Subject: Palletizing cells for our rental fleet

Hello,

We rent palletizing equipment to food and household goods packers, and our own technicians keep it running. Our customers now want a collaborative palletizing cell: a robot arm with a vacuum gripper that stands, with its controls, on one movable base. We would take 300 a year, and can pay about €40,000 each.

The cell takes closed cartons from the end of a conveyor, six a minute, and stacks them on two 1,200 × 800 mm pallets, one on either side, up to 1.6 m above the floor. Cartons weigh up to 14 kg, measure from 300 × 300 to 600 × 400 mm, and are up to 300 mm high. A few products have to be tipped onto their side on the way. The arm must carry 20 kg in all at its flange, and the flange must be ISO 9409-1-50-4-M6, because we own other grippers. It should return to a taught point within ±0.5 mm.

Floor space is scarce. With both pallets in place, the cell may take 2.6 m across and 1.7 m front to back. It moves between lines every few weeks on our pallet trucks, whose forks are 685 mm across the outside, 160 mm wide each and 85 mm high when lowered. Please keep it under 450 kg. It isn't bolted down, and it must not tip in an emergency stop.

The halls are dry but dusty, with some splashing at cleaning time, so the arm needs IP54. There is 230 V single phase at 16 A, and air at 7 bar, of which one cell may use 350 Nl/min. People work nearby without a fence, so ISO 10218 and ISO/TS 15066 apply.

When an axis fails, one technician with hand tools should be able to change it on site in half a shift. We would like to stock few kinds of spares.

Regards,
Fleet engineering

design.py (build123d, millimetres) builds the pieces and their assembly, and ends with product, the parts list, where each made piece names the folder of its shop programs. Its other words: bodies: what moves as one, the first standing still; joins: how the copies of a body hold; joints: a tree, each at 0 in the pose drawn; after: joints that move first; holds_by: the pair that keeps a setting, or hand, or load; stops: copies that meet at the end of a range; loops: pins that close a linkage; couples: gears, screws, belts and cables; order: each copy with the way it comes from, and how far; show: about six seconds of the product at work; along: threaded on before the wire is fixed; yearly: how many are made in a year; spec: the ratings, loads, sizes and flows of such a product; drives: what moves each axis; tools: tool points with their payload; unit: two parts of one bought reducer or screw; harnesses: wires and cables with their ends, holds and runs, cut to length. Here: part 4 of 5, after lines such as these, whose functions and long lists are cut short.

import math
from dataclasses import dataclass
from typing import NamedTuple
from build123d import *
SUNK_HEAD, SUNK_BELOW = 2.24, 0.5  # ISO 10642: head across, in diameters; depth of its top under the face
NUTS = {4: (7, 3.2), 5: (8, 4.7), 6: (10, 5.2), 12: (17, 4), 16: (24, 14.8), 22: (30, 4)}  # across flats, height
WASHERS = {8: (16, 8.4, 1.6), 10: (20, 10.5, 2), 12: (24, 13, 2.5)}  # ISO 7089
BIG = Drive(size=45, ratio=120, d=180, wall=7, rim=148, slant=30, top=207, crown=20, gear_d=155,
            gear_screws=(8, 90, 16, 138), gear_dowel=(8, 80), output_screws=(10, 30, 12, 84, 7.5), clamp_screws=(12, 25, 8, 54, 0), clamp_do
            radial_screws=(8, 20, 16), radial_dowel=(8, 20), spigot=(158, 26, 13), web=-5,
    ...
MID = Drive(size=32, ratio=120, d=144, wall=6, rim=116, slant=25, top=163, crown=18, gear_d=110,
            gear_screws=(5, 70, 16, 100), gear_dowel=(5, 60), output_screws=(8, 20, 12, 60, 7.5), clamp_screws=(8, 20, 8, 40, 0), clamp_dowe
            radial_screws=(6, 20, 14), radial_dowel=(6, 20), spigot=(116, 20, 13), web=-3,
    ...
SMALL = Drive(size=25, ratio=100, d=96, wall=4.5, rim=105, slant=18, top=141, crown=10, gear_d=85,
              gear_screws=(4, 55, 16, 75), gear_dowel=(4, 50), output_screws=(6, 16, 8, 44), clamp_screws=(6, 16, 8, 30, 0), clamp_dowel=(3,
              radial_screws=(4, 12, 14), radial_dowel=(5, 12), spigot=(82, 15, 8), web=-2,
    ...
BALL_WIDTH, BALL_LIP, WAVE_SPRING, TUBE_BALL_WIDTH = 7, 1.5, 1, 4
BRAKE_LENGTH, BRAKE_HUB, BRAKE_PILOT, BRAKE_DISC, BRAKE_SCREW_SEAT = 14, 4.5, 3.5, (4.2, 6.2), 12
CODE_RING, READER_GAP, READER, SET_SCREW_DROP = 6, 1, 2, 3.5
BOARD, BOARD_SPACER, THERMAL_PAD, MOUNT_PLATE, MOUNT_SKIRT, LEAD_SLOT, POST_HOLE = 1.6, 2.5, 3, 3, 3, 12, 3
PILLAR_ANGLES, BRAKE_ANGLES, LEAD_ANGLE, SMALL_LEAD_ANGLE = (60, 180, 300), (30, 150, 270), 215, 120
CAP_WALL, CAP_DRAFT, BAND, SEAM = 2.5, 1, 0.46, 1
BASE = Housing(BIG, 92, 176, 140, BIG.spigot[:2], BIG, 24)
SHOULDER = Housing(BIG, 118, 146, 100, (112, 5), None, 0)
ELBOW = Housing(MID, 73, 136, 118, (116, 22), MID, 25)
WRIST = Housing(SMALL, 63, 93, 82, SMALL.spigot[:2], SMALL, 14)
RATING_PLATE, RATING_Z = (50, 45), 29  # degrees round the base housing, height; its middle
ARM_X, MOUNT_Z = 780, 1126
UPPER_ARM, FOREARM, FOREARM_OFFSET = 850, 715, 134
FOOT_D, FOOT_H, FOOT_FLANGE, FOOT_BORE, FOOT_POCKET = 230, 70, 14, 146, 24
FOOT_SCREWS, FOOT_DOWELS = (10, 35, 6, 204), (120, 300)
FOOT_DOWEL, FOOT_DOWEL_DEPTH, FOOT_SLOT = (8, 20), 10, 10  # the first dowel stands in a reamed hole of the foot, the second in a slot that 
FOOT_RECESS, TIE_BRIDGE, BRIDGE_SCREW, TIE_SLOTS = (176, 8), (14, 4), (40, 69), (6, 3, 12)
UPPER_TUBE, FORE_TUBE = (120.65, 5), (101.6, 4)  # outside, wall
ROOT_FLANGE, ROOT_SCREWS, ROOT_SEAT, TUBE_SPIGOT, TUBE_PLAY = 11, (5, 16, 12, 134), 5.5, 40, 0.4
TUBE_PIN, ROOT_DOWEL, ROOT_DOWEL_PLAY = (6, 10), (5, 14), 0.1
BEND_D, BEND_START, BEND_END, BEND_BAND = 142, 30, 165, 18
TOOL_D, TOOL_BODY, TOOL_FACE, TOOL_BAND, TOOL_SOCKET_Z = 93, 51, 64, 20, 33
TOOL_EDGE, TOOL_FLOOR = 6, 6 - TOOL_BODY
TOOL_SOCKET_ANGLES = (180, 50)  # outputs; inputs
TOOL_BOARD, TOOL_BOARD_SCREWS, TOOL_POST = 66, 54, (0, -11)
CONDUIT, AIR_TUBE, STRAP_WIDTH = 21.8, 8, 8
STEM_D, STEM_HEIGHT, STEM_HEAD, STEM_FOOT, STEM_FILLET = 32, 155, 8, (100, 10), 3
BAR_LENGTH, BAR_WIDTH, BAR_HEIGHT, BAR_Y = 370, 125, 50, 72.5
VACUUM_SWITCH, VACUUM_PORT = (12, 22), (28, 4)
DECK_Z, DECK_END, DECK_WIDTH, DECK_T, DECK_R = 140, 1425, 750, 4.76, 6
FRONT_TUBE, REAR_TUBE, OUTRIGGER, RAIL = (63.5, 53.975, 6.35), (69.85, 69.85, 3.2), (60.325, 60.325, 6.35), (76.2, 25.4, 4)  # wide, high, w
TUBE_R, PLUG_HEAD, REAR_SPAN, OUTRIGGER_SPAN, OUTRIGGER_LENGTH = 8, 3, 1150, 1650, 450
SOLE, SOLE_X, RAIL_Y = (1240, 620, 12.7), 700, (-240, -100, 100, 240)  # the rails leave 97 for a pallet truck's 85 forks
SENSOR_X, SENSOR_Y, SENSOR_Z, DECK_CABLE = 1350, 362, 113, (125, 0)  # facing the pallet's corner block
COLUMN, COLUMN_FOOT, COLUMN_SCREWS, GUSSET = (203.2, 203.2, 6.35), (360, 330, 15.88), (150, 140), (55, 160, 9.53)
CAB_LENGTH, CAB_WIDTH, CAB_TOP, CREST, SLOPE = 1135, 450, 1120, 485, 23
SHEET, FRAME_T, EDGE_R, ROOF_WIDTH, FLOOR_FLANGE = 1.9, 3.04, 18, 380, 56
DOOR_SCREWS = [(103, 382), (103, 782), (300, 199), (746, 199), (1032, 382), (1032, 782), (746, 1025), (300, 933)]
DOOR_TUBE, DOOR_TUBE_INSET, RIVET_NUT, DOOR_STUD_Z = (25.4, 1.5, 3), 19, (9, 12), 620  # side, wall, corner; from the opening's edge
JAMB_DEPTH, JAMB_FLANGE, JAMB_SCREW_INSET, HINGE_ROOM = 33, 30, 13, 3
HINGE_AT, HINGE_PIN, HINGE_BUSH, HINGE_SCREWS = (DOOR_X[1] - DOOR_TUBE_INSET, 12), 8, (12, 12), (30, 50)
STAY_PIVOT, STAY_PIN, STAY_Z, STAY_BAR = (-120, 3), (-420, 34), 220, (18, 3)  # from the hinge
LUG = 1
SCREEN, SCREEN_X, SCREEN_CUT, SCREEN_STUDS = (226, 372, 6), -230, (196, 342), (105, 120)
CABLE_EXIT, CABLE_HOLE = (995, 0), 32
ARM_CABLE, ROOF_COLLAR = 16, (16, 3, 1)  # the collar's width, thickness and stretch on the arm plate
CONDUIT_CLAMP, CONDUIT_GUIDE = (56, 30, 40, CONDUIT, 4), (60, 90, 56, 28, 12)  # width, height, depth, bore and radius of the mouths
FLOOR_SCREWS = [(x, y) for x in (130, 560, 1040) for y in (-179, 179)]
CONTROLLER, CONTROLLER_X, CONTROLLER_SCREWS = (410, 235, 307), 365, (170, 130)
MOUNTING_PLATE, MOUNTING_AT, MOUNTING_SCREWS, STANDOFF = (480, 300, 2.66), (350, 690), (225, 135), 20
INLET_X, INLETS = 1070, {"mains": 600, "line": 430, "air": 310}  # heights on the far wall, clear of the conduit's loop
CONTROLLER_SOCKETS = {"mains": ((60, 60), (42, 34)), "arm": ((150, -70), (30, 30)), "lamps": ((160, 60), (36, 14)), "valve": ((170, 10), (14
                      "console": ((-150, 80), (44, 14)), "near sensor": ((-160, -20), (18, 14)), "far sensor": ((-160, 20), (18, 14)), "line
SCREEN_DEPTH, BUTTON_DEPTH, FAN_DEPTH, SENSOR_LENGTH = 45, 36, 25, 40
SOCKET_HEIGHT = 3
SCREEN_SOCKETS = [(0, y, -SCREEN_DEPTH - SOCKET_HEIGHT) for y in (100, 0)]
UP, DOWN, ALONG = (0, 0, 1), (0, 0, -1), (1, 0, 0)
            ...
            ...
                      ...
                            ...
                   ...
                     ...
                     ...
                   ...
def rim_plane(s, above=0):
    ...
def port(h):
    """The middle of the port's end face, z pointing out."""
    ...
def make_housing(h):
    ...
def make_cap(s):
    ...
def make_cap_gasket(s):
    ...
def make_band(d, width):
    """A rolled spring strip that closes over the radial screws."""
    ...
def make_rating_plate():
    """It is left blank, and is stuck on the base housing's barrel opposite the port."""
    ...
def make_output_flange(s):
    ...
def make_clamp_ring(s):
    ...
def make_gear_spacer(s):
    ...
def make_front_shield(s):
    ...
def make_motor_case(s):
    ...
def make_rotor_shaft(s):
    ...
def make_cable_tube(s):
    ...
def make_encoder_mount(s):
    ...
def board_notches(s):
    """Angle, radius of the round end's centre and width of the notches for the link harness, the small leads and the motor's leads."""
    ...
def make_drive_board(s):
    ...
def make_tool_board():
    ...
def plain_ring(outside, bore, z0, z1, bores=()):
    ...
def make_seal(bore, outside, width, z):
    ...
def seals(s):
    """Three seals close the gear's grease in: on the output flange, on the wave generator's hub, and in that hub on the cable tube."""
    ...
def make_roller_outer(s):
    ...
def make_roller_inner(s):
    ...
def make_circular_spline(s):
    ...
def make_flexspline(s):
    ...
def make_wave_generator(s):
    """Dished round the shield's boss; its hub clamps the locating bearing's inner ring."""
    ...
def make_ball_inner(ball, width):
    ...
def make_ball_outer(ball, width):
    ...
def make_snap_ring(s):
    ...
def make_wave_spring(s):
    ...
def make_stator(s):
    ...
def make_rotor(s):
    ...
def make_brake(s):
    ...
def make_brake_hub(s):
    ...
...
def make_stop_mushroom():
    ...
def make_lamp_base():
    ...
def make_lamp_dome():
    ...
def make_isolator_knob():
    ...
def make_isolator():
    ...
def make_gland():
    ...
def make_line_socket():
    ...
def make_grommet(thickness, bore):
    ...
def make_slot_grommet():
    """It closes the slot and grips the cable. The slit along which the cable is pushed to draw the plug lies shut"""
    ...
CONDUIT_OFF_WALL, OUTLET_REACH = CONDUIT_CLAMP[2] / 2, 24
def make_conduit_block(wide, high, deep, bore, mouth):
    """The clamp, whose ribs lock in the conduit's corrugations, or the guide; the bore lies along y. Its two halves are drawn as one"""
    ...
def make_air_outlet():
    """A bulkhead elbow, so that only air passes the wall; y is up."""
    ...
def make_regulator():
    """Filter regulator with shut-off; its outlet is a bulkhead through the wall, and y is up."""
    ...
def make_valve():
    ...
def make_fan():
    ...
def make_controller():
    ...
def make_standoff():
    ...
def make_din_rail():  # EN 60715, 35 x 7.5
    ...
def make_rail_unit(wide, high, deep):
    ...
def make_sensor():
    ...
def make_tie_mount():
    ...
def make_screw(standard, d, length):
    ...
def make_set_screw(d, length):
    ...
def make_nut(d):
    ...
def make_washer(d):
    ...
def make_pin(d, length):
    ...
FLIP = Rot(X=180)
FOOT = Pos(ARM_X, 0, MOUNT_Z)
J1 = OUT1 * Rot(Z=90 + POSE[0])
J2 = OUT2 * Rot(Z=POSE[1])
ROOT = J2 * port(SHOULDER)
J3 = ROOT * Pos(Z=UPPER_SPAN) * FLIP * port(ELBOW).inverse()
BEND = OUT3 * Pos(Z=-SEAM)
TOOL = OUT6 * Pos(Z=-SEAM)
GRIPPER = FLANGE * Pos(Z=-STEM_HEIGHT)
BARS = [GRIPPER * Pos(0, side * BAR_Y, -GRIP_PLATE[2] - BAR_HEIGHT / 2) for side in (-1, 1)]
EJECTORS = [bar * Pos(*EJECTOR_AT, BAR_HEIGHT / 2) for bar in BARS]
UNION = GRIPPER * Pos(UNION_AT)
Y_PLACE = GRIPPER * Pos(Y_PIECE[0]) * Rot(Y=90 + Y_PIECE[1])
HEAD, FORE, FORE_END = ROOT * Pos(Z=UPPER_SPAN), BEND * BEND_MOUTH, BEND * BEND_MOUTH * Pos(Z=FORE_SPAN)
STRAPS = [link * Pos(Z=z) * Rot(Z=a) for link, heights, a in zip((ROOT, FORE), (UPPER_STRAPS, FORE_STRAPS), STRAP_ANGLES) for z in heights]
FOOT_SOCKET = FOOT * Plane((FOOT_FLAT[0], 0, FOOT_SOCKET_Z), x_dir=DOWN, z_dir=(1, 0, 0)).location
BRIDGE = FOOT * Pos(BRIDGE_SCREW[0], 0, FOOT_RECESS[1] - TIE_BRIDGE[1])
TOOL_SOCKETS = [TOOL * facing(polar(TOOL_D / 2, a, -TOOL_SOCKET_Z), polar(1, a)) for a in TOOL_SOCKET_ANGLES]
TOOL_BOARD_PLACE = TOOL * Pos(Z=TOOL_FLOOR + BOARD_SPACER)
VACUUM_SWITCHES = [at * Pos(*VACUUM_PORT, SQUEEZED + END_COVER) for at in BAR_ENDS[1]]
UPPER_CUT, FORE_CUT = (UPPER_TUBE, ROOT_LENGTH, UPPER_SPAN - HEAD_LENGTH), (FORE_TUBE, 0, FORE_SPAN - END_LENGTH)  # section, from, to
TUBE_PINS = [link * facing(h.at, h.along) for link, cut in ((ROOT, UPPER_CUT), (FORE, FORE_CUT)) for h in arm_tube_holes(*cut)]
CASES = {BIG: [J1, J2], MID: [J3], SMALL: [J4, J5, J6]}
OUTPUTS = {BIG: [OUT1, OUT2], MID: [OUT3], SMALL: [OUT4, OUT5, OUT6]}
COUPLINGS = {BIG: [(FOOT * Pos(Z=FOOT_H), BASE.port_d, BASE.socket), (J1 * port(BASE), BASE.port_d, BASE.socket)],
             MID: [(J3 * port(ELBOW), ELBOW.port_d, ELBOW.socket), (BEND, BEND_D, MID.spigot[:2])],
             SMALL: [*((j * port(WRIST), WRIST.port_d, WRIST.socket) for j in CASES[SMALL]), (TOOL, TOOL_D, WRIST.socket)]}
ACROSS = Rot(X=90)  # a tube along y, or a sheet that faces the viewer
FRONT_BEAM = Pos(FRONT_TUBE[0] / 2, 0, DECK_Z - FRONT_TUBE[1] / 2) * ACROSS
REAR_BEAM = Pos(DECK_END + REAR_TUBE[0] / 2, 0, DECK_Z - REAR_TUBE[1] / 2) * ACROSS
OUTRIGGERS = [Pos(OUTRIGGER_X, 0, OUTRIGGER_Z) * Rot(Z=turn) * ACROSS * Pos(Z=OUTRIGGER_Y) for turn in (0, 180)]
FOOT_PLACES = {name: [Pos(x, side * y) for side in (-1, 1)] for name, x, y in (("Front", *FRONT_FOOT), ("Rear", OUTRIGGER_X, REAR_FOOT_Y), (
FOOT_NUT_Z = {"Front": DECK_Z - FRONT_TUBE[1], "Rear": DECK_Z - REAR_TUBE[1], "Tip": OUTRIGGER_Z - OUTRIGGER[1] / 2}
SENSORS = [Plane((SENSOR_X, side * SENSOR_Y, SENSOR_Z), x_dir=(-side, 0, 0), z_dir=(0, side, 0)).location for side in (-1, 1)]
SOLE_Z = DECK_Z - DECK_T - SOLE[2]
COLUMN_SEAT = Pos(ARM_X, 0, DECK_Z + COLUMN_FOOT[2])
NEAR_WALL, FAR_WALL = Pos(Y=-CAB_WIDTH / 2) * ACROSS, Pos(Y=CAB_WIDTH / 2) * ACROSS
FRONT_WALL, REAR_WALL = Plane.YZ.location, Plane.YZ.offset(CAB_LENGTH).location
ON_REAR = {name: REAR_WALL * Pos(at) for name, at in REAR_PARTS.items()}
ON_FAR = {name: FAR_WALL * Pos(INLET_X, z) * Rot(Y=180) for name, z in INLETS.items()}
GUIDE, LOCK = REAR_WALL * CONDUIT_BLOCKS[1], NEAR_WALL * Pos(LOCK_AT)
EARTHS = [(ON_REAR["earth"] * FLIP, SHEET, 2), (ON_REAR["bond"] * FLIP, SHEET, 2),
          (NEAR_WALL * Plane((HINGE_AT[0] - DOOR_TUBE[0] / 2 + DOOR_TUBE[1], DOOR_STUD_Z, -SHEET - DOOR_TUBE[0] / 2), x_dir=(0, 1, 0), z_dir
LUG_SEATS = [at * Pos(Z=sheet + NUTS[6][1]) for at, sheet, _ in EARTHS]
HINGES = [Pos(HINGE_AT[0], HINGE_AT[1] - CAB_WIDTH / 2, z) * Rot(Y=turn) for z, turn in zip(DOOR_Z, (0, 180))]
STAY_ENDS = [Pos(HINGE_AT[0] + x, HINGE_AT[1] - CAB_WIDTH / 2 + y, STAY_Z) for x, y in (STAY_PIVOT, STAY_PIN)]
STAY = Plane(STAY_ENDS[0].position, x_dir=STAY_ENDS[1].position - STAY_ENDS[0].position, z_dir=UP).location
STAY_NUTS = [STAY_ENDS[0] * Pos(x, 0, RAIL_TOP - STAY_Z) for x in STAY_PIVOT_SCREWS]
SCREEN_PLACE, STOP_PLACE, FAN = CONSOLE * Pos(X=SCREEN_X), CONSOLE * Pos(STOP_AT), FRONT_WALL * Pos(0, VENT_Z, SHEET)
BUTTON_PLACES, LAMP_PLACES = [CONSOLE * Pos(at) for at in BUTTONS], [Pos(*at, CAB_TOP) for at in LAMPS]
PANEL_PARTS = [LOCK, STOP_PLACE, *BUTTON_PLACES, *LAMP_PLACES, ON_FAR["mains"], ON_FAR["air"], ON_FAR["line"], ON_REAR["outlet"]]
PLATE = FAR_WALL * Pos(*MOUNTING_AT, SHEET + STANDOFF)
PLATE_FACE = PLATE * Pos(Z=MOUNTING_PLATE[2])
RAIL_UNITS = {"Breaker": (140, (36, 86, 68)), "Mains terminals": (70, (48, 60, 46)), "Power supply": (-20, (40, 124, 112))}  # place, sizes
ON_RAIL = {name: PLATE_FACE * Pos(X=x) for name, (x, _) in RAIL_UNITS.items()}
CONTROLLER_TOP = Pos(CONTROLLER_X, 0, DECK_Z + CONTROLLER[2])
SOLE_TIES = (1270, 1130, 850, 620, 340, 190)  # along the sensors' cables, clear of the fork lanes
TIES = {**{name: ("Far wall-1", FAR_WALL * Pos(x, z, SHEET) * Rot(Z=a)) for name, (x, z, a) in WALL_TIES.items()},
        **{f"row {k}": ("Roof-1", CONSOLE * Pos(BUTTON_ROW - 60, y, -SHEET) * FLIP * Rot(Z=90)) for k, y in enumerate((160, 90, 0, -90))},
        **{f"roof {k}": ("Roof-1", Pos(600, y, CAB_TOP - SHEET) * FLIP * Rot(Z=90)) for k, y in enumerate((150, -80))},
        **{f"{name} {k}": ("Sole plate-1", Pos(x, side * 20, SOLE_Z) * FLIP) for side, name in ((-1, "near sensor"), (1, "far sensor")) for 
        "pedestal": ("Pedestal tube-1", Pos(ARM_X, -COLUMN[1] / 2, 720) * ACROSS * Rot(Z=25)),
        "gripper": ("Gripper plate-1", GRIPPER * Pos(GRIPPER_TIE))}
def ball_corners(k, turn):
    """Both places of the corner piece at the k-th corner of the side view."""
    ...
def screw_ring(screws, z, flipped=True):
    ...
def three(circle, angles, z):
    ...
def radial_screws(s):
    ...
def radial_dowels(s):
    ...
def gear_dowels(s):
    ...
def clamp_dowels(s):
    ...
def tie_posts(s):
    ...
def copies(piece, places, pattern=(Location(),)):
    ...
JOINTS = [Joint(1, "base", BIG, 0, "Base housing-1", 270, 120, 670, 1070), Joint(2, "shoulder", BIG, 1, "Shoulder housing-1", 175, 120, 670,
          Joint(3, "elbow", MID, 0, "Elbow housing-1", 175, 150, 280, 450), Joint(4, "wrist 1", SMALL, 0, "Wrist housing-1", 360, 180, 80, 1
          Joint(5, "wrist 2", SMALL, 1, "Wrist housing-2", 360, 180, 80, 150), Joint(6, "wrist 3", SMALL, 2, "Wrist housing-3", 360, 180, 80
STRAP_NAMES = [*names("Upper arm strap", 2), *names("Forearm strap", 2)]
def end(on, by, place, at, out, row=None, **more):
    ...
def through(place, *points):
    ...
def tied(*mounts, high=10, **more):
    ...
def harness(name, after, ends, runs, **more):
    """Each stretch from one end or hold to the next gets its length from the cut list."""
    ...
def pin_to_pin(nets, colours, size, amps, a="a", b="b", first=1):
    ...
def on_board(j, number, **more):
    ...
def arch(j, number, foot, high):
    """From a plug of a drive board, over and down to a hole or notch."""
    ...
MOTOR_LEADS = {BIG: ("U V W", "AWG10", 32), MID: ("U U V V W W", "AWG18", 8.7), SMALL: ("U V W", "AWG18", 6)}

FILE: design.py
def joint_leads(j):
    s, at, after, title = j.drive, j.case, j.one("Drive board"), j.name.capitalize()
    phases, size, amps = MOTOR_LEADS[s]
    colours = " ".join({"U": "red", "V": "white", "W": "black"}[phase] for phase in phases.split())
    hole, (_, (_, notch, _), _) = Vector(polar(s.lead_hole[0], LEAD_ANGLE, s.stator_end)), board_notches(s)
    pins = {str(k): point(at, hole + polar(s.lead_hole[1] / 4, a)) for k, a in enumerate(spaced(len(phases.split()), LEAD_ANGLE + 180), 1)}
    side = lambda piece, a, r, z: end(j.one(piece), "lead", at, polar(r, a, z), polar(1, a), polar(1, a + 90), pitch=1.2)
    plug, loop = on_board(j, 3, fitted_in_place=True), arch(j, 3, polar(s.lead_hole[0] + 4, LEAD_ANGLE), s.loop)
    if s == BIG:  # the heavy leads sweep round the board's rim into a terminal block
        plug = on_board(j, 3, out=way(at, (0, -1, 0)), amps=amps, mm2=6)
        loop = through(at, *(polar(r, LEAD_ANGLE + a, s.board_z + s.loop * rise) for r, a, rise in ((76, 48, 0.4), (78, 34, 0.7), (68, 16, 1), (58, 2, 0.7), (56, 0, 0))))
    return [harness(f"{title} motor", after, {"a": plug, "b": end(j.one("Stator"), "lead", at, hole, UP, pins=pins)},
                    [["a", *loop, "b"]], wires=pin_to_pin(phases, colours, size + " PTFE", amps)),
            harness(f"{title} brake", after, {"a": on_board(j, 4), "b": side("Brake", SMALL_LEAD_ANGLE + 2, s.brake[0] / 2, s.brake_z + 8)},
                    [["a", *arch(j, 4, polar(notch + 1, SMALL_LEAD_ANGLE + 2), 17), "b"]], wires=pin_to_pin("BRAKE_48V BRAKE", "red blue", "AWG26", 0.13)),
            harness(f"{title} encoder", after, {"a": on_board(j, 5), "b": side("Encoder reader", SMALL_LEAD_ANGLE - 1, s.brake[0] / 2 + 0.5, s.reader_z + READER / 2)},
                    [["a", *arch(j, 5, polar(notch - 2, SMALL_LEAD_ANGLE - 2), 17), "b"]],
                    wires=pin_to_pin("+5V GND CLOCK DATA MOTOR_CS OUTPUT_CS", "red black yellow green blue white", "AWG28", 0.05))]


def link_pins(poles, plus="+48V"):
    """The nets of a link's socket, which has so many pins for each pole of the drive rail."""
    return [plus] * poles + ["BRAKE_48V", "CAN_H"] + ["GND"] * poles + ["LOGIC_48V", "CAN_L"]


FUSED_NETS = {BIG: "ELBOW_48V", MID: "WRIST_48V"}  # the drive rail behind a board's fuse
HEAVY_POLES, MIDDLE_POLES, LIGHT_POLES = 8, 5, 3  # contacts to a pole for 45, 25 and 15 A
FOOT_PINS = ("+48V", "GND", "+48V", "GND", "BRAKE_48V", "LOGIC_48V", "CAN_H", "CAN_L")  # of the M23 pair, on both its sides
TOOL_PINS = ("LOGIC_48V CAN_H GND CAN_L", "+24V OUT2 GND OUT1", "+24V IN2 GND IN1")  # link; the M8 sockets, to IEC 61076-2-104
SMALL_WIRES = {"BRAKE_48V": ("AWG24 silicone orange", 0.75), "LOGIC_48V": ("AWG24 silicone violet", 0.6),
               "CAN_H": ("AWG26 silicone twisted yellow", 0.05), "CAN_L": ("AWG26 silicone twisted green", 0.05)}


def link_wires(a, b, size, amps):
    """Joins like nets of two lists of pins."""
    kinds = {"+48V": (f"{size} silicone red", amps), "GND": (f"{size} silicone black", amps), **SMALL_WIRES}
    pins = lambda nets, net: [(k, name) for k, name in enumerate(nets, 1) if net == ("+48V" if name in FUSED_NETS.values() else name)]
    return [[here if here == there else f"{here}>{there}", f"a.{i}", f"b.{k}", *kind] for net, kind in kinds.items() for (i, here), (k, there) in zip(pins(a, net), pins(b, net))]


def foot_wires():
    """Each of the foot socket's four power leads is spliced to four of the first link's wires; its signal leads go straight on."""
    heavy, wires = link_pins(HEAVY_POLES), []
    for contact, net in enumerate(FOOT_PINS, 1):
        pins = [k for k, name in enumerate(heavy, 1) if name == net]
        if net in SMALL_WIRES:
            wires.append([net, f"a.{contact}", f"b.{pins[0]}", *SMALL_WIRES[net]])
        else:
            colour = "black" if net == "GND" else "red"
            wires += [[net, f"a.{contact}", f"splices.{contact}", f"AWG12 silicone {colour}", 22.5],
                      *([net, f"splices.{contact}", f"b.{k}", f"AWG18 silicone {colour}", 5.6] for k in pins[(contact - 1) // 2::2])]
    return wires


def arm_links():
    """Loose fine-stranded wires from board to board. Each link but the third twists in one joint's bushed cable tube, between two ties, and gets its housing after threading."""
    j1, j2, j3, j4, j5, j6 = JOINTS
    heavy, light, either = link_pins(HEAVY_POLES), link_pins(LIGHT_POLES), "each link is tied off where it reaches only its own socket"

    def inner(j, bundle):
        """End, tie and way of the link that goes through a joint's cable tube."""
        s, post = j.drive, Vector(j.drive.posts[0])
        z = s.board_z + BOARD + s.posts[2] + bundle / 2
        tie = {"tie": j.set("Tie post", 2)[0], "at": point(j.case, (post.X, post.Y, z)), "along": way(j.case, post.normalized())}
        return on_board(j, 1, fitted_in_place=True, keyed=either), tie, through(j.case, (post.X / 4, post.Y / 4, z - post.length / 4), *((0, 0, z) for z in (s.board_z, s.ledge_z, s.web - 2, s.web - 12)))

    def outer(j, h, bundle, number=2):
        """The same for the link that goes through its port."""
        s, r, (x, y) = j.drive, j.drive.gear_d / 2 + j.drive.wall, j.drive.posts[1]
        y += (POST_D + bundle) / 2
        tie = {"tie": j.set("Tie post", 2)[1], "at": point(j.case, (x, y, s.board_z + s.posts[2] / 2)), "along": way(j.case, UP)}
        over = max(s.ledge_z + s.ledge + bundle + 4, h.port_z)
        return on_board(j, number, keyed=either), tie, through(j.case, (x + 1, y, s.brake_z + 4), (r + 4, 0, over), (h.port_x + 10, 0, h.port_z))

    def socket(copy, at, deep, radius, count):
        return end(copy, "lead", at, (0, 0, -deep), DOWN, pins={str(k): point(at, polar(radius, a, -deep)) for k, a in enumerate(spaced(count), 1)})

    short = lambda side: (*side[:2], side[2][:-1])
    radius = FOREARM_OFFSET - BEND_START
    bend = through(BEND, *((radius * (1 - cos(a)), 0, -BEND_START - radius * sin(a)) for a in (10, 45, 90)))
    plug, post, tube = inner(j1, 11.6)
    splices = {"by": "splice", "at": point(FOOT_SOCKET, (3, 0, -38)), "along": way(FOOT_SOCKET, DOWN)}
    first = harness("Link 1", "Base band-1", {"a": socket("Foot socket-1", FOOT_SOCKET, 14, 6, len(FOOT_PINS)), "splices": splices, "b": plug},
                    [["a", "splices"], ["splices", "first", *tube[::-1], "second", "b"]], wires=foot_wires(),
                    holds={"first": {"tie": "Tie bridge-1", "at": point(BRIDGE, (0, 0, TIE_BRIDGE[1] + 6)), "along": ALONG, "after": "Foot socket-1"}, "second": post})
    open_flange = {"after": "Tool tie post-1"}  # the last link has slack, so that it is plugged and tied before the flange goes on
    tool = ({"board": "Tool board-1", "ref": "J1", **open_flange},
            {"tie": "Tool tie post-1", "at": point(TOOL_BOARD_PLACE, (*TOOL_POST, BOARD + SMALL.posts[2] + 1.5)), "along": way(TOOL, (0, 1, 0)), **open_flange}, [])
    links = [("Base band-2", short(outer(j1, BASE, 11.6)), [], inner(j2, 11.6), (heavy, heavy, "AWG18", 5.6)),
             ("Upper arm band-1", outer(j2, SHOULDER, 8, 6), [], outer(j3, ELBOW, 8), (link_pins(MIDDLE_POLES, FUSED_NETS[BIG]), link_pins(MIDDLE_POLES), "AWG20", 5)),
             ("Wrist band-1", inner(j3, 5.8), bend, outer(j4, WRIST, 5.8), (link_pins(LIGHT_POLES, FUSED_NETS[MID]), light, "AWG22", 5)),
             ("Wrist band-2", inner(j4, 5.8), [], short(outer(j5, WRIST, 5.8)), (light, light, "AWG22", 5)),
             ("Wrist band-3", inner(j5, 5.8), [], short(outer(j6, WRIST, 5.8)), (light, light, "AWG22", 2.5)),
             ("Wrist band-3", inner(j6, 3), [], tool, (light, TOOL_PINS[0].split(), "AWG24", 0.6))]
    return [first,
            *(harness(f"Link {k}", after, {"a": a[0], "b": b[0]}, [{"via": ["a", "first", *a[2], *between, *b[2][::-1], "second", "b"], **({"cover": "ties"} if k == 3 else {})}],
                      holds={"first": a[1], "second": b[1]}, wires=link_wires(*wires))
              for k, (after, a, between, b, wires) in enumerate(links, 2)),
            *(harness(f"Tool {name}", "Tool socket-2", {"a": {"board": "Tool board-1", "ref": f"J{k + 1}", "fitted_in_place": True}, "b": socket(f"Tool socket-{k}", TOOL_SOCKETS[k - 1], 9, 1.7, 4)},
                      [["a", "b"]], wires=pin_to_pin(TOOL_PINS[k], "brown white blue black", "AWG26", 0.5)) for k, name in ((1, "outputs"), (2, "inputs")))]


def vacuum_cable():
    """A moulded twin lead, which runs down behind the stem to the switch on each bar."""
    behind, ends = TOOL_SOCKET_ANGLES[1], {f"s{k}": end(f"Vacuum switch-{k}", "lead", at, (0, 0, VACUUM_SWITCH[1]), UP) for k, at in enumerate(VACUUM_SWITCHES, 1)}
    holds = {"stem": {"by": "tape", "on": "Stem-1", "at": point(GRIPPER, polar(STEM_D / 2 + 3.2, behind, 75)), "along": way(GRIPPER, UP)}, **tied("gripper", high=9.2),
             "bar": {"by": "tape", "on": "Gripper bar-2", "at": point(BARS[1], (BAR_LENGTH / 2 - 15, -BAR_WIDTH / 2 - 3.2, 16)), "along": way(GRIPPER, ALONG)}}
    return harness("Vacuum switches", "Y piece-1", {"a": end("Tool socket-2", "M8 4", TOOL_SOCKETS[1], (0, 0, 10), UP), **ends},
                   [["a", "stem", "gripper", "bar"], ["bar", "s1"], ["bar", "s2"]], holds=holds,
                   cables=[{"kind": "white 3x0.14 cable", "d": 3.5, "from": "a", "to": f"s{k}",
                            "cores": [["+24V", "1", "1", "brown", 0.02], ["GND", "3", "2", "blue", 0.02], [f"IN{k}", pin, "3", "black", 0.01]]} for k, pin in ((1, "4"), (2, "2"))])


def cabinet_wiring():
    def socket(name, by, **more):
        return end("Controller-1", by, CONTROLLER_TOP, (*CONTROLLER_SOCKETS[name][0], SOCKET_HEIGHT), UP, ALONG, **more)

    def terminal(unit, side, x, deep, pitch):
        return end(f"{unit}-1", "ferrule", ON_RAIL[unit], (x, side * RAIL_UNITS[unit][1][1] / 2, deep), (0, side, 0), ALONG, pitch=pitch)

    def cable(kind, d, nets="", colours="", amps=0, a="a", b="b", first=1):
        cores = [[net, str(first + k), str(1 + k), colour.replace("_", " "), amps] for k, (net, colour) in enumerate(zip(nets.split(), colours.split()))]
        return {"kind": kind, "d": d, "from": a, "to": b, **({"cores": cores} if cores else {})}

    isolator = lambda side: end("Isolator-1", "ferrule", ON_REAR["isolator"], (0, 30 * side, -45), (0, side, 0), ALONG, pitch=15)
    earth = lambda stud, lug, side: end(f"Earth stud-{stud}", "ring M6", LUG_SEATS[stud - 1], (0, 0, lug * LUG), (0, -side, 0), UP)
    bond = [["PE", "a.1", "b.1", "4 mm2 flex green-yellow"]]
    behind = lambda copy, place: end(copy, "solder", place, (0, 0, -BUTTON_DEPTH), DOWN, ALONG, pitch=4)
    mains, done, gland = ("L N PE", "brown blue green-yellow"), "Deck screw-10", ON_FAR["mains"]
    sleeved = [{"via": ["a", "b"], "cover": "sleeve"}]
    front_row = [("Stop switch-1", STOP_PLACE, "STOP_A+ STOP_A STOP_B+ STOP_B"), *((f"Button-{k}", BUTTON_PLACES[k - 1], f"+24V IN{k}") for k in (1, 2, 3))]
    upper_row = [("Lamp base-2", LAMP_PLACES[1], "OUT1 0V"), ("Button-5", BUTTON_PLACES[4], "+24V IN5"), ("Lamp base-1", LAMP_PLACES[0], "OUT2 0V"), ("Button-4", BUTTON_PLACES[3], "+24V IN4")]
    row_ends = lambda row: {f"p{k}": behind(copy, place) for k, (copy, place, _) in enumerate(row)}
    row_wires = lambda row: [wire for k, (_, _, nets) in enumerate(row)
                             for wire in pin_to_pin(nets, "red blue red blue", "AWG22", 0.05, b=f"p{k}", first=1 + sum(len(r[2].split()) for r in row[:k]))]
    under = lambda name: [f"{name} {k}" for k in range(len(SOLE_TIES))]
    arm_cores = [*[("red", 22.5), ("black", 22.5)] * 2, ("orange 0.5 mm2", 0.75), ("violet 0.5 mm2", 0.6), ("yellow 0.25 mm2", 0.05), ("green 0.25 mm2", 0.05)]
    coil = [["OUT3", "1", "4", "black", 0.13], ["0V", "2", "3", "blue", 0.13]]  # between pins 4 and 3, to IEC 61076-2-104
    deck = lambda side: [(DECK_CABLE[0], 4 * side, z) for z in (DECK_Z - 30, DECK_Z + 30, DECK_Z + CONTROLLER[2])]
    return [
        harness("Mains cord", done, {"a": {"by": "open", "at": (INLET_X, 900, 5), "out": (0, -1, 0)}, "b": {"by": "strip", "at": point(gland, (0, 0, -45)), "along": way(gland, DOWN)},
                                     "switch": isolator(-1), "pe": earth(1, 0, -1)},
                [["a", (INLET_X, 520, 60), (INLET_X, 350, 420), "gland", "b"], {"via": ["b", point(gland, (-5, 50, -85)), "switch"], "cover": "sleeve"},
                 ["b", *through(gland, (-15, -15, -105), (-48, 20, -85)), "pe"]],
                holds={"gland": {"by": "Mains gland-1", "at": point(gland, (0, 0, 12)), "along": way(gland, UP)}}, cables=[cable("3x2.5 mains cable", 10, *mains, 11.5)],
                wires=[*pin_to_pin("L N", mains[1], "2.5 mm2", 11.5, "b", "switch"), ["PE", "b.3", "pe.1", "2.5 mm2 green-yellow"]]),
        harness("Mains feed", done, {"a": isolator(1), "b": terminal("Breaker", 1, 0, 30, 18), "pe": earth(1, 1, 1), "bar": terminal("Mains terminals", 1, 18, 30, 6)},
                [{"via": ["a", "feed rear", "feed front", "b"], "cover": "sleeve"}, ["feed rear", *through(ON_REAR["earth"], (25, 110, -90), (15, 70, -30)), "pe"], ["feed front", "bar"]], holds=tied("feed rear", "feed front"),
                wires=[*pin_to_pin("L N", mains[1], "2.5 mm2", 11.5), ["PE", "pe.1", "bar.1", "2.5 mm2 green-yellow"]]),
        harness("Door bond", "Stay screw-2", {"a": earth(2, 1, 1), "b": earth(3, 0, -1)}, [["a", "b"]], wires=bond),
        harness("Base bond", done, {"a": earth(2, 0, -1), "b": end("Deck screw-9", "ring M8", Pos(*FLOOR_SCREWS[4], DECK_Z), (0, 0, SHEET), (0, 1, 0), UP)}, [["a", "b"]], wires=bond),
        harness("Breaker link", done, {"a": terminal("Breaker", -1, 0, 30, 18), "b": terminal("Mains terminals", -1, 15, 30, 6)}, sleeved, wires=pin_to_pin("L N", mains[1], "2.5 mm2", 11.5)),
        harness("Controller feed", done, {"a": terminal("Mains terminals", -1, -12, 30, 6), "b": socket("mains", "C19")}, [["a", "b"]], cables=[cable("3x2.5 mains cable", 10, *mains, 11)]),
        harness("Supply feed", done, {"a": terminal("Mains terminals", 1, -12, 30, 6), "b": terminal("Power supply", 1, 0, 30, 6)}, sleeved, wires=pin_to_pin(*mains, "2.5 mm2", 0.6)),
        harness("Screen supply", done, {"a": terminal("Power supply", 1, 10, 95, 5), "b": end("Touchscreen-1", "pluggable 5.08 2", SCREEN_PLACE, SCREEN_SOCKETS[0], DOWN, ALONG)},
                [{"via": ["a", "b"], "cover": "twisted"}], wires=pin_to_pin("+24V 0V", "red blue", "0.75 mm2", 1.1)),
        harness("Fan supply", done, {"a": terminal("Power supply", 1, -10, 95, 5), "b": end("Fan-1", "JST XH 2", FAN, (45, 60, FAN_DEPTH / 2), (0, 1, 0), ALONG)},
                [{"via": ["a", "fan high", "fan low", "b"], "cover": "twisted"}], holds=tied("fan high", "fan low", high=8.5), wires=pin_to_pin("+24V 0V", "red blue", "AWG22", 0.13)),
        harness("Screen network", done, {"a": socket("network", "RJ45"), "b": end("Touchscreen-1", "RJ45", SCREEN_PLACE, SCREEN_SOCKETS[1], DOWN, ALONG)}, [["a", "b"]], cables=[cable("Cat6", 6)]),
        harness("Console", done, {"a": socket("console", "pluggable 3.81 10"), **row_ends(front_row)},
                [{"via": ["a", "console low", "console high", "row 0", "row 1", "row 2", "row 3"], "cover": "spiral"}, *([f"row {k}", f"p{k}"] for k in range(4))],
                holds=tied("console low", "console high", *(f"row {k}" for k in range(4))), wires=row_wires(front_row)),
        harness("Lamps", done, {"a": socket("lamps", "pluggable 3.81 8", keyed="coding pins"), **row_ends(upper_row)},
                [{"via": ["a", "lamps low", "lamps high", "roof 0", "roof 1"], "cover": "spiral"}, *([f"roof {k // 2}", f"p{k}"] for k in range(4))],
                holds=tied("lamps low", "lamps high", "roof 0", "roof 1"), wires=row_wires(upper_row)),
        harness("Valve cable", done, {"a": socket("valve", "pluggable 3.81 2"), "b": end("Air valve-1", "M8 3", ON_REAR["valve"], (-45, -14, -16), (0, -1, 0))},
                [["a", "valve front", "valve rear", "b"]], holds=tied("valve front", "valve rear", high=8.3), cables=[cable("3x0.34 cable", 4.4) | {"cores": coil}]),
        harness("Line cable", done, {"a": socket("line", "pluggable 3.81 8", keyed="coding pins"), "b": end("Line socket-1", "lead", ON_FAR["line"], (0, 0, -16), DOWN)},
                [["a", "line front", "line rear", "b"]], holds=tied("line front", "line rear", high=9.3),
                cables=[cable("8x0.25 cable", 6.3, "CARTON +24V CONVEYOR GUARD_A GUARD_B READY 0V RESET", "white brown green yellow grey pink blue red", 0.3)]),
        *(harness(f"{name.capitalize()} cable", done, {"a": end(f"Pallet sensor-{k}", "lead", SENSORS[k - 1], (0, 0, -SENSOR_LENGTH), DOWN), "b": socket(name, "pluggable 3.81 3", keyed="coding pins")},
                  [["a", *((SENSOR_X, side * y, SOLE_Z + SOLE[2] / 2) for y in RAIL_Y[:1:-1]), *under(name), *deck(side), "b"]], holds=tied(*under(name), high=8),
                  cables=[cable("3x0.25 cable", 3.8, f"+24V 0V IN{5 + k}", "brown blue black", 0.03)])
          for k, side, name in ((1, -1, "near sensor"), (2, 1, "far sensor"))),
        harness("Arm cable", "Plug boot-1", {"a": socket("arm", "M23 8", fitted_in_place=True, mm2=6),
                                             "b": end("Foot socket-1", "M23 8", FOOT_SOCKET, (BOOT_DROP, 0, BOOT_REACH), ALONG, drawn="Plug boot-1", mm2=6)},
                [["a", "pedestal", (*CABLE_EXIT, CAB_TOP - 40), "b"]], holds=tied("pedestal", high=6.2 + ARM_CABLE / 2),
                cables=[{"kind": "4x6 screened PUR servo cable with two screened twisted pairs", "d": ARM_CABLE, "from": "a", "to": "b",
                         "cores": [[net, str(k), str(k), *core] for k, (net, core) in enumerate(zip(FOOT_PINS, arm_cores), 1)]}])]


def air_lines():
    def line(name, after, a, b, runs=None, **more):
        return harness(name, after, {"a": end(a[0], "fitting", *a[1:]), "b": end(b[0], "fitting", *b[1:])}, runs or [["a", "b"]],
                       cables=[{"kind": "white PU hose 8x5", "d": AIR_TUBE, "from": "a", "to": "b"}], **more)

    valve = lambda side: ("Air valve-1", ON_REAR["valve"], (0, 50 * side, -18), (0, side, 0))
    straps = zip(STRAP_NAMES, STRAPS, (UPPER_TUBE, UPPER_TUBE, FORE_TUBE, FORE_TUBE))
    holds = {f"clip {k}": {"by": copy, "at": point(at, (strap_reach(tube), 0, 0)), "along": way(at, UP)} for k, (copy, at, tube) in enumerate(straps, 1)}
    # The conduit ends in its clamp. Its slack for base and shoulder hangs outside, flat on the rear wall, and pays out through a guide beyond the shoulder's sweep
    holds["wall"] = {"by": "Conduit clamp-1", "at": point(ON_REAR["clamp"], (0, 0, CONDUIT_OFF_WALL)), "along": UP}
    slack = through(REAR_WALL, (-130, 750, 22), (-130, 370, 25), (-105, 305, 28), (-45, 280, 28), (15, 305, 28), (40, 370, 28), (45, 750, 28))
    guide = through(GUIDE, *((0, y, CONDUIT_GUIDE[2] / 2) for y in (-90, -45, 0, 45, 90)))
    shoulder = through(FOOT, (370, 140, 105), (340, 150, 190), (280, 180, 225), (200, 235, 195), (125, 300, 195), (50, 320, 275))
    elbow = through(Pos(J3.position), (93, 127, 6), (121, 74, 96), (135, 12, 51), (130, -40, -54))
    wrist = through(GRIPPER, (-140, -20, 345), (-20, 80, 338), (130, 160, 345), (255, 210, 342), (335, 222, 272), (280, 235, 180), (140, 205, 100), (20, 110, 25))
    return [line("Air feed", "Deck screw-10", ("Filter regulator-1", ON_FAR["air"], (0, 0, -26), DOWN), valve(-1)),
            line("Outlet air line", "Deck screw-10", valve(1), ("Air outlet-1", ON_REAR["outlet"], (0, 0, -OUTLET_REACH), DOWN)),
            line("Arm air line", "Forearm strap-2", ("Air outlet-1", ON_REAR["outlet"], (0, -OUTLET_REACH, CONDUIT_OFF_WALL), (0, -1, 0)), ("Elbow union-1", UNION, (UNION_REACH, 0, UNION_Z), ALONG),
                 [["a", "wall"], {"via": ["wall", *slack, *guide, *shoulder, "clip 1", "clip 2", *elbow, "clip 3", "clip 4"], "cover": "conduit 16"},
                  ["clip 4", *wrist, "b"]], holds=holds),
            line("Gripper air line", "Y piece-1", ("Elbow union-1", UNION, (0, 0, UNION_REACH), UP), ("Y piece-1", Y_PLACE, (0, 0, -Y_LENGTH), DOWN),
                 [["a", *through(GRIPPER, (-36, 74, 85), (30, 38, 134)), "b"]]),
            *(line(f"Ejector air line {k}", "Y piece-1", ("Y piece-1", Y_PLACE, (0, side * Y_SPREAD, Y_LENGTH), UP), (f"Air fitting-{k}", EJECTORS[k - 1], (0, 0, FITTING_HEIGHT), UP))
              for k, side in ((1, -1), (2, 1)))]


def all_harnesses():
    return [*(lead for j in JOINTS for lead in joint_leads(j)), *arm_links(), vacuum_cable(), *cabinet_wiring(), *air_lines()]

# Free lengths of each harness, stretch by stretch
CUT_LENGTHS = {
    **{f"{j.name.capitalize()} {lead}": [length] for j in JOINTS
       for lead, length in zip(("motor", "brake", "encoder"), {BIG: (135, 60, 60), MID: (90, 55, 55), SMALL: (80, 55, 50)}[j.drive])},
    "Link 1": [25, 24, 300, 36], "Link 2": [58, 355, 36], "Link 3": [38, 850, 43], "Link 4": [30, 975, 34], "Link 5": [21, 240, 34], "Link 6": [21, 240, 34], "Link 7": [21, 200, 17],
    "Tool outputs": [27], "Tool inputs": [32], "Vacuum switches": [165, 105, 145, 105, 155], "Line cable": [270, 250, 215],
    **dict.fromkeys(("Near sensor cable", "Far sensor cable"), [360, 141, 281, 231, 281, 151, 530]),  # taut over the fork lanes
    "Mains cord": [1040, 57, 245, 255],
    "Mains feed": [180, 270, 295, 310, 365], "Breaker link": [80], "Controller feed": [205], "Supply feed": [110], "Screen supply": [235],
    "Fan supply": [400, 210, 235], "Screen network": [520], "Console": [265, 210, 165, 75, 90, 95, 100, 95, 100, 100],
    "Lamps": [290, 375, 145, 240, 100, 195, 140, 205], "Valve cable": [335, 250, 380],
    "Arm cable": [365, 530], "Air feed": [500], "Outlet air line": [410], "Arm air line": [46, 2420, 482, 620, 420, 1210], "Gripper air line": [250], "Ejector air line 1": [165],
    "Ejector air line 2": [135], "Door bond": [260], "Base bond": [480]}


if __name__ == "__main__":
    assembly = Compound(children=[
        # base
        Pos(Z=DECK_Z) * make_deck(),  # Deck-1
        Pos(Z=DECK_Z - DECK_T) * make_sole_plate(),  # Sole plate-1
        *copies(make_box_tube(RAIL, RAIL_LENGTH, vent_hole(RAIL)), [Pos(DECK_END - RAIL_LENGTH / 2, y, SOLE_Z - RAIL[1] / 2) * FRONT_WALL for y in RAIL_Y]),  # Frame rail
        FRONT_BEAM * make_box_tube(FRONT_TUBE, FRONT_SPAN, front_tube_holes()),  # Front cross tube-1
        REAR_BEAM * make_rear_tube(),  # Rear cross tube-1
        *copies(make_box_tube(OUTRIGGER, OUTRIGGER_LENGTH, outrigger_holes()), OUTRIGGERS),  # Outrigger
        *copies(make_tube_plug(FRONT_TUBE), [FRONT_BEAM, FRONT_BEAM * FLIP], [Pos(Z=FRONT_SPAN / 2)]),  # Front tube plug
        *copies(make_tube_plug(OUTRIGGER), OUTRIGGERS, [Pos(Z=OUTRIGGER_LENGTH / 2)]),  # Outrigger plug
        *copies(make_screw("ISO7380", 6, 12), [REAR_BEAM], [facing(h.at, -Vector(h.along)) for h in rear_tube_holes()[2:]]),  # Crossbar screw
        *copies(make_levelling_foot(*FEET["Front"][0]), FOOT_PLACES["Front"]),  # Front foot
        *copies(make_foot_pad(*FEET["Front"][1]), FOOT_PLACES["Front"]),  # Front foot pad
        *copies(make_levelling_foot(*FEET["Rear"][0]), FOOT_PLACES["Rear"]),  # Rear foot
        *copies(make_foot_pad(*FEET["Rear"][1]), FOOT_PLACES["Rear"]),  # Rear foot pad
        *copies(make_levelling_foot(*FEET["Tip"][0]), FOOT_PLACES["Tip"]),  # Tip foot
        *copies(make_foot_pad(*FEET["Tip"][1]), FOOT_PLACES["Tip"]),  # Tip foot pad
        *copies(make_nut(16), [at * Pos(Z=z - NUTS[16][1]) for name, z in FOOT_NUT_Z.items() for at in FOOT_PLACES[name]]),  # Foot lock nut
        *copies(make_sensor_bracket(), SENSORS),  # Sensor bracket
        *copies(make_sensor(), SENSORS),  # Pallet sensor
        *copies(make_nut(12), SENSORS, [Pos(Z=-DECK_T) * FLIP]),  # Sensor nut
        Pos(*DECK_CABLE, DECK_Z) * make_grommet(DECK_T, 24),  # Deck grommet-1
        # pedestal and controller
        Pos(ARM_X, 0, DECK_Z) * make_column_foot(),  # Pedestal foot-1
        COLUMN_SEAT * Pos(Z=COLUMN_LENGTH / 2) * make_box_tube(COLUMN, COLUMN_LENGTH, vent_hole(COLUMN)),  # Pedestal tube-1
        *copies(make_gusset(), [COLUMN_SEAT * Rot(Z=a) * Pos(X=COLUMN[0] / 2) * ACROSS for a in spaced(4)]),  # Gusset
        FOOT * make_arm_plate(),  # Arm plate-1
        *copies(make_washer(12), [COLUMN_SEAT * Pos(at) for at in corners(*COLUMN_SCREWS)]),  # Pedestal washer
        *copies(make_screw("ISO4762", 12, 35), [COLUMN_SEAT * Pos(*at, WASHERS[12][2]) for at in corners(*COLUMN_SCREWS)]),  # Pedestal screw
        Pos(CONTROLLER_X, 0, DECK_Z) * make_controller(),  # Controller-1
        *copies(make_screw("ISO4762", 8, 16), [Pos(*at, DECK_Z + SHEET) for at in CONTROLLER_BOLTS + FLOOR_SCREWS]),  # Deck screw
        # cabinet
        NEAR_WALL * make_side_wall(door=True),  # Door wall-1
        FAR_WALL * make_side_wall(door=False),  # Far wall-1
        Location() * make_roof(),  # Roof-1
        Pos(ARM_X, 0, CAB_TOP - SHEET - ROOF_COLLAR[1]) * make_roof_collar(),  # Roof collar-1
        REAR_WALL * Pos(Z=-SHEET) * make_rear_wall(),  # Rear wall-1
        FRONT_WALL * make_sill(),  # Sill-1
        *copies(make_ball_corner(90 - SLOPE), ball_corners(1, 135 + SLOPE / 2)),  # Brow corner
        *copies(make_ball_corner(SLOPE), ball_corners(2, 90 + SLOPE / 2)),  # Crest corner
        *copies(make_ball_corner(90), ball_corners(3, 45)),  # Rear corner
        FRONT_WALL * Pos(Z=SHEET) * make_panel_frame(),  # Panel frame-1
        FRONT_WALL * make_front_panel(),  # Front panel-1
        *copies(make_nut(5), [FRONT_WALL * Pos(*at, SHEET + FRAME_T) for at in PANEL_SCREWS]),  # Panel frame nut
        *copies(make_screw("ISO7380", 5, 12), [FRONT_WALL * Pos(at) * FLIP for at in PANEL_SCREWS]),  # Panel screw
        *copies(plain_ring(4, 0, 0, 35), [FRONT_WALL * Pos(at) for at in FAN_SCREWS]),  # Fan stud
        FAN * make_fan(),  # Fan-1
        *copies(make_nut(4), [FRONT_WALL * Pos(*at, SHEET + FAN_DEPTH) for at in FAN_SCREWS]),  # Fan nut
        NEAR_WALL * Pos(Z=-JAMB_BACK) * make_door_jamb(),  # Door jamb-1
        NEAR_WALL * make_door(),  # Door-1
        NEAR_WALL * door_tube(0)[0] * make_door_tube(0),  # Lock stile-1
        NEAR_WALL * door_tube(1)[0] * make_door_tube(1),  # Sloping rail-1
        NEAR_WALL * door_tube(2)[0] * make_door_tube(2),  # Top rail-1
        NEAR_WALL * door_tube(3)[0] * make_door_tube(3),  # Hinge stile-1
        NEAR_WALL * door_tube(4)[0] * make_door_tube(4),  # Bottom rail-1
        NEAR_WALL * Pos(Z=-SHEET - DOOR_TUBE[0]) * make_door_gasket(),  # Door gasket-1
        *copies(make_rivet_nut(), [NEAR_WALL * Pos(*at, -SHEET) for at in DOOR_SCREWS] + STAY_NUTS),  # Door nut
        *copies(make_screw("ISO7380", 6, 12), [NEAR_WALL * Pos(at) for at in DOOR_SCREWS]),  # Door screw
        HINGES[0] * make_hinge(-1),  # Lower hinge-1
        HINGES[1] * make_hinge(1),  # Upper hinge-1
        HINGES[0] * Pos(Z=HINGE_PLATE) * make_washer(HINGE_PIN),  # Hinge washer-1
        *copies(make_hinge_bush(), HINGES, [Pos(Z=DOOR_TUBE_INSET - DOOR_TUBE[0] / 2)]),  # Hinge bush
        *copies(make_screw("ISO7380", 5, 8), [NEAR_WALL], [Pos(*at, -JAMB_BACK) * FLIP for at in HINGE_SCREW_HOLES] + [Pos(*at, -JAMB_DEPTH) for at in STAY_SCREW_HOLES]),  # Jamb screw
        STAY_ENDS[0] * make_stay_pivot(),  # Stay pivot-1
        *copies(make_screw("ISO7380", 6, 12), STAY_NUTS, [Pos(Z=STAY_BAR[1])]),  # Stay screw
        STAY_ENDS[1] * make_stay_pin(),  # Stay pin-1
        STAY * make_stay_bar(),  # Stay bar-1
        LOCK * make_lock_body(),  # Lock body-1
        LOCK * make_lock_cam(),  # Lock cam-1
        SCREEN_PLACE * make_screen(),  # Touchscreen-1
        SCREEN_PLACE * make_screen_glass(),  # Screen glass-1
        *copies(make_nut(5), [SCREEN_PLACE * Pos(*at, -SHEET) * FLIP * Rot(Z=30) for at in corners(*SCREEN_STUDS)]),  # Screen nut
        STOP_PLACE * make_stop_body(),  # Stop switch-1
        STOP_PLACE * make_stop_mushroom(),  # Stop mushroom-1
        *copies(make_button(), BUTTON_PLACES),  # Button
        *copies(make_lamp_base(), LAMP_PLACES),  # Lamp base
        *copies(make_lamp_dome(), LAMP_PLACES),  # Lamp dome
        ON_REAR["clamp"] * make_conduit_block(*CONDUIT_CLAMP),  # Conduit clamp-1
        GUIDE * make_conduit_block(*CONDUIT_GUIDE),  # Conduit guide-1
        *copies(make_screw("ISO7380", 5, 10), [REAR_WALL * at * Pos(Z=-SHEET) * FLIP for at in CONDUIT_SCREWS]),  # Conduit screw
        ON_REAR["outlet"] * make_air_outlet(),  # Air outlet-1
        ON_FAR["mains"] * make_gland(),  # Mains gland-1
        ON_FAR["air"] * make_regulator(),  # Filter regulator-1
        ON_FAR["line"] * make_line_socket(),  # Line socket-1
        *copies(make_nut(22), PANEL_PARTS, [Pos(Z=-SHEET) * FLIP * Rot(Z=30)]),  # Panel nut
        ON_REAR["isolator"] * make_isolator_knob(),  # Isolator knob-1
        ON_REAR["isolator"] * make_isolator(),  # Isolator-1
        ON_REAR["valve"] * make_valve(),  # Air valve-1
        *copies(make_screw("ISO7380", 5, 10), [REAR_WALL * Pos(at) for at in VALVE_SCREWS]),  # Valve screw
        *copies(plain_ring(6, 0, 0, 20), [at for at, _, _ in EARTHS]),  # Earth stud
        *copies(make_nut(6), LUG_SEATS, [FLIP]),  # Earth nut
        *copies(make_nut(6), [at * Pos(Z=lugs * LUG) for at, (_, _, lugs) in zip(LUG_SEATS, EARTHS)]),  # Lug nut
        Pos(*CABLE_SLOT, CAB_TOP) * make_slot_grommet(),  # Roof grommet-1
        *copies(make_standoff(), [PLATE * Pos(at) for at in corners(*MOUNTING_SCREWS)]),  # Weld standoff
        PLATE * make_mounting_plate(),  # Mounting plate-1
        *copies(make_screw("ISO7380", 6, 12), [PLATE_FACE * Pos(at) for at in corners(*MOUNTING_SCREWS)]),  # Plate screw
        PLATE_FACE * make_din_rail(),  # Top hat rail-1
        *copies(make_screw("ISO7380", 5, 10), [PLATE_FACE * Pos(*at, 1) for at in DIN_SCREWS]),  # Rail screw
        *copies(make_nut(5), [PLATE * Pos(at) * FLIP for at in DIN_SCREWS]),  # Rail nut
        ON_RAIL["Breaker"] * make_rail_unit(*RAIL_UNITS["Breaker"][1]),  # Breaker-1
        ON_RAIL["Mains terminals"] * make_rail_unit(*RAIL_UNITS["Mains terminals"][1]),  # Mains terminals-1
        ON_RAIL["Power supply"] * make_rail_unit(*RAIL_UNITS["Power supply"][1]),  # Power supply-1
        *copies(make_tie_mount(), [at for _, at in TIES.values()]),  # Tie mount
        # arm
        FOOT * make_foot(),  # Arm foot-1
        *copies(make_pin(*FOOT_DOWEL), [FOOT * Pos(polar(FOOT_SCREWS[3] / 2, a, -11)) for a in FOOT_DOWELS]),  # Foot dowel
        *copies(make_washer(FOOT_SCREWS[0]), [FOOT], screw_ring(FOOT_SCREWS, FOOT_FLANGE, flipped=False)),  # Foot washer
        *copies(make_screw("ISO4762", *FOOT_SCREWS[:2]), [FOOT], screw_ring(FOOT_SCREWS, FOOT_FLANGE + WASHERS[FOOT_SCREWS[0]][2], flipped=False)),  # Foot screw
        BRIDGE * make_tie_bridge(),  # Tie bridge-1
        *copies(make_screw("ISO7380", 4, 12), [BRIDGE * Pos(Y=y) * FLIP for _, y in BRIDGE_SCREWS]),  # Bridge screw
        FOOT_SOCKET * make_foot_socket(),  # Foot socket-1
        FOOT_SOCKET * make_arm_plug(),  # Arm plug-1
        FOOT_SOCKET * make_plug_boot(),  # Plug boot-1
        J1 * make_housing(BASE),  # Base housing-1
        J1 * Pos(Z=RATING_Z) * Rot(Z=180 - RATING_PLATE[0] / 2) * make_rating_plate(),  # Rating plate-1
        J2 * make_housing(SHOULDER),  # Shoulder housing-1
        ROOT * make_arm_root(),  # Upper arm root-1
        *copies(make_screw("ISO4762", *ROOT_SCREWS[:2]), [ROOT], screw_ring(ROOT_SCREWS, ROOT_SEAT, flipped=False)),  # Root screw
        ROOT * Pos(0, ROOT_SCREWS[3] / 2, -ROOT_DOWEL[1] / 2) * make_pin(*ROOT_DOWEL),  # Root dowel-1
        ROOT * make_arm_tube(*UPPER_CUT),  # Upper arm tube-1
        HEAD * make_arm_head(),  # Upper arm head-1
        J3 * make_housing(ELBOW),  # Elbow housing-1
        BEND * make_forearm_bend(),  # Forearm bend-1
        FORE * make_arm_tube(*FORE_CUT),  # Forearm tube-1
        FORE_END * make_forearm_end(),  # Forearm end-1
        *copies(make_pin(*TUBE_PIN), TUBE_PINS),  # Tube pin
        *copies(make_housing(WRIST), CASES[SMALL]),  # Wrist housing
        TOOL * make_tool_flange(),  # Tool flange-1
        *copies(make_tool_socket(), TOOL_SOCKETS),  # Tool socket
        *copies(make_board_spacer(), [TOOL], three(TOOL_BOARD_SCREWS, PILLAR_ANGLES, TOOL_FLOOR)),  # Tool board spacer
        TOOL_BOARD_PLACE * make_tool_board(),  # Tool board-1
        *copies(make_screw("ISO7380", 3, 10), [TOOL_BOARD_PLACE], three(TOOL_BOARD_SCREWS, PILLAR_ANGLES, BOARD)),  # Tool board screw
        TOOL_BOARD_PLACE * Pos(*TOOL_POST, BOARD) * Rot(Z=90) * make_tie_post(SMALL.posts[2]),  # Tool tie post-1
        *copies(make_band(BASE.port_d, BASE.band), [at for at, _, _ in COUPLINGS[BIG]]),  # Base band
        J3 * port(ELBOW) * make_band(ELBOW.port_d, ELBOW.band),  # Upper arm band-1
        BEND * make_band(BEND_D, BEND_BAND),  # Elbow band-1
        *copies(make_band(WRIST.port_d, WRIST.band), CASES[SMALL], [port(WRIST)]),  # Wrist band
        TOOL * make_band(TOOL_D, TOOL_BAND),  # Tool band-1
        *copies(make_hose_strap(UPPER_TUBE), STRAPS[:2]),  # Upper arm strap
        *copies(make_hose_strap(FORE_TUBE), STRAPS[2:]),  # Forearm strap
        # drives of size 45
        *copies(make_output_flange(BIG), OUTPUTS[BIG]),  # Output flange 45
        *copies(make_roller_inner(BIG), OUTPUTS[BIG]),  # Output bearing inner 45
        *copies(make_flexspline(BIG), OUTPUTS[BIG]),  # Flexspline 45
        *copies(make_clamp_ring(BIG), OUTPUTS[BIG]),  # Clamp ring 45
        *copies(make_cable_tube(BIG), OUTPUTS[BIG]),  # Cable tube 45
        *copies(make_cable_bush(BIG), OUTPUTS[BIG], cable_bush_places(BIG)),  # Cable bush 45
        *copies(make_screw("ISO4762", *BIG.output_screws[:2]), OUTPUTS[BIG], screw_ring(BIG.output_screws, BIG.web)),  # Output screw 45
        *copies(make_screw("ISO4762", *BIG.clamp_screws[:2]), OUTPUTS[BIG], screw_ring(BIG.clamp_screws, BIG.clamp_z, flipped=False)),  # Clamp screw 45
        *copies(make_pin(*BIG.clamp_dowel[:2]), OUTPUTS[BIG], clamp_dowels(BIG)),  # Clamp dowel 45
        *copies(make_screw("ISO10642", *BIG.radial_screws[:2]), radial_screws(BIG)),  # Radial screw 45
        *copies(make_pin(*BIG.radial_dowel), radial_dowels(BIG)),  # Radial dowel 45
        *copies(make_seal(*seals(BIG)["Lip seal"]), CASES[BIG]),  # Lip seal 45
        *copies(make_seal(*seals(BIG)["Shaft seal"]), CASES[BIG]),  # Shaft seal 45
        *copies(make_seal(*seals(BIG)["Tube seal"]), CASES[BIG]),  # Tube seal 45
        *copies(make_roller_outer(BIG), CASES[BIG]),  # Output bearing outer 45
        *copies(make_gear_spacer(BIG), CASES[BIG]),  # Gear spacer 45
        *copies(make_circular_spline(BIG), CASES[BIG]),  # Circular spline 45
        *copies(make_wave_generator(BIG), CASES[BIG]),  # Wave generator 45
        *copies(make_front_shield(BIG), CASES[BIG]),  # Front shield 45
        *copies(make_snap_ring(BIG), CASES[BIG]),  # Snap ring 45
        *copies(make_motor_case(BIG), CASES[BIG]),  # Motor case 45
        *copies(make_stator(BIG), CASES[BIG]),  # Stator 45
        *copies(make_rotor(BIG), CASES[BIG]),  # Rotor 45
        *copies(make_rotor_shaft(BIG), CASES[BIG]),  # Rotor shaft 45
        *copies(make_wave_spring(BIG), CASES[BIG]),  # Wave spring 45
        *copies(make_brake(BIG), CASES[BIG]),  # Brake 45
        *copies(make_brake_hub(BIG), CASES[BIG]),  # Brake hub 45
        *copies(make_brake_disc(BIG), CASES[BIG]),  # Brake disc 45
        *copies(make_motor_code_ring(BIG), CASES[BIG]),  # Motor code ring 45
        *copies(make_output_code_ring(BIG), CASES[BIG]),  # Output code ring 45
        *copies(make_set_screw(3, 3), CASES[BIG], [set_screw_place(BIG)]),  # Set screw 45
        *copies(make_reader(BIG), CASES[BIG]),  # Encoder reader 45
        *copies(make_encoder_mount(BIG), CASES[BIG]),  # Encoder mount 45
        *copies(make_thermal_pad(BIG), CASES[BIG]),  # Thermal pad 45
        *copies(make_cap(BIG), CASES[BIG]),  # Cap 45
        *copies(make_screw("ISO4762", *BIG.gear_screws[:2]), CASES[BIG], screw_ring(BIG.gear_screws, BIG.gear_screw_z)),  # Gear screw 45
        *copies(make_pin(*BIG.gear_dowel), CASES[BIG], gear_dowels(BIG)),  # Gear dowel 45
        *copies(make_ball_inner(BIG.ball, BALL_WIDTH), CASES[BIG], [Pos(Z=z) for z in BIG.ball_z]),  # Rotor bearing inner 45
        *copies(make_ball_outer(BIG.ball, BALL_WIDTH), CASES[BIG], [Pos(Z=z) for z in BIG.ball_z]),  # Rotor bearing outer 45
        *copies(make_ball_inner(BIG.tube_ball, TUBE_BALL_WIDTH), CASES[BIG], [Pos(Z=BIG.tube_ball_z)]),  # Tube bearing inner 45
        *copies(make_ball_outer(BIG.tube_ball, TUBE_BALL_WIDTH), CASES[BIG], [Pos(Z=BIG.tube_ball_z)]),  # Tube bearing outer 45
        *copies(make_screw("ISO7380", 3, 16), CASES[BIG], three(BIG.brake[1], BRAKE_ANGLES, BIG.brake_z + BRAKE_SCREW_SEAT)),  # Brake screw 45
        *copies(make_screw("ISO10642", 3, 25), CASES[BIG], three(BIG.pillars[0], BRAKE_ANGLES, BIG.mount_z - SUNK_BELOW)),  # Mount screw 45
        *copies(make_board_spacer(), CASES[BIG], three(BIG.pillars[0], PILLAR_ANGLES, BIG.mount_z)),  # Board spacer 45
        *copies(make_drive_board(BIG), CASES[BIG], [Pos(Z=BIG.board_z)]),  # Drive board 45
        *copies(make_tie_post(BIG.posts[2]), CASES[BIG], tie_posts(BIG)),  # Tie post 45
        *copies(make_pillar(BIG.pillars[1]), CASES[BIG], three(BIG.pillars[0], PILLAR_ANGLES, BIG.board_z + BOARD)),  # Cap pillar 45
        *copies(make_cap_gasket(BIG), CASES[BIG], [rim_plane(BIG).location]),  # Cap gasket 45
        *copies(make_screw("ISO4762", 3, 8), CASES[BIG], three(BIG.pillars[0], PILLAR_ANGLES, BIG.boss_z + CAP_WALL)),  # Cap screw 45
        # drives of size 32
        *copies(make_output_flange(MID), OUTPUTS[MID]),  # Output flange 32
        *copies(make_roller_inner(MID), OUTPUTS[MID]),  # Output bearing inner 32
        *copies(make_flexspline(MID), OUTPUTS[MID]),  # Flexspline 32
        *copies(make_clamp_ring(MID), OUTPUTS[MID]),  # Clamp ring 32
        *copies(make_cable_tube(MID), OUTPUTS[MID]),  # Cable tube 32
        *copies(make_cable_bush(MID), OUTPUTS[MID], cable_bush_places(MID)),  # Cable bush 32
        *copies(make_screw("ISO4762", *MID.output_screws[:2]), OUTPUTS[MID], screw_ring(MID.output_screws, MID.web)),  # Output screw 32
        *copies(make_screw("ISO4762", *MID.clamp_screws[:2]), OUTPUTS[MID], screw_ring(MID.clamp_screws, MID.clamp_z, flipped=False)),  # Clamp screw 32
        *copies(make_pin(*MID.clamp_dowel[:2]), OUTPUTS[MID], clamp_dowels(MID)),  # Clamp dowel 32
        *copies(make_screw("ISO10642", *MID.radial_screws[:2]), radial_screws(MID)),  # Radial screw 32
        *copies(make_pin(*MID.radial_dowel), radial_dowels(MID)),  # Radial dowel 32
        *copies(make_seal(*seals(MID)["Lip seal"]), CASES[MID]),  # Lip seal 32
        *copies(make_seal(*seals(MID)["Shaft seal"]), CASES[MID]),  # Shaft seal 32
        *copies(make_seal(*seals(MID)["Tube seal"]), CASES[MID]),  # Tube seal 32
        *copies(make_roller_outer(MID), CASES[MID]),  # Output bearing outer 32
        *copies(make_gear_spacer(MID), CASES[MID]),  # Gear spacer 32
        *copies(make_circular_spline(MID), CASES[MID]),  # Circular spline 32
        *copies(make_wave_generator(MID), CASES[MID]),  # Wave generator 32
        *copies(make_front_shield(MID), CASES[MID]),  # Front shield 32
        *copies(make_snap_ring(MID), CASES[MID]),  # Snap ring 32
        *copies(make_motor_case(MID), CASES[MID]),  # Motor case 32
        *copies(make_stator(MID), CASES[MID]),  # Stator 32
        *copies(make_rotor(MID), CASES[MID]),  # Rotor 32
        *copies(make_rotor_shaft(MID), CASES[MID]),  # Rotor shaft 32
        *copies(make_wave_spring(MID), CASES[MID]),  # Wave spring 32
        *copies(make_brake(MID), CASES[MID]),  # Brake 32
        *copies(make_brake_hub(MID), CASES[MID]),  # Brake hub 32
        *copies(make_brake_disc(MID), CASES[MID]),  # Brake disc 32
        *copies(make_motor_code_ring(MID), CASES[MID]),  # Motor code ring 32

        *copies(make_output_code_ring(MID), CASES[MID]),  # Output code ring 32
        *copies(make_set_screw(3, 3), CASES[MID], [set_screw_place(MID)]),  # Set screw 32
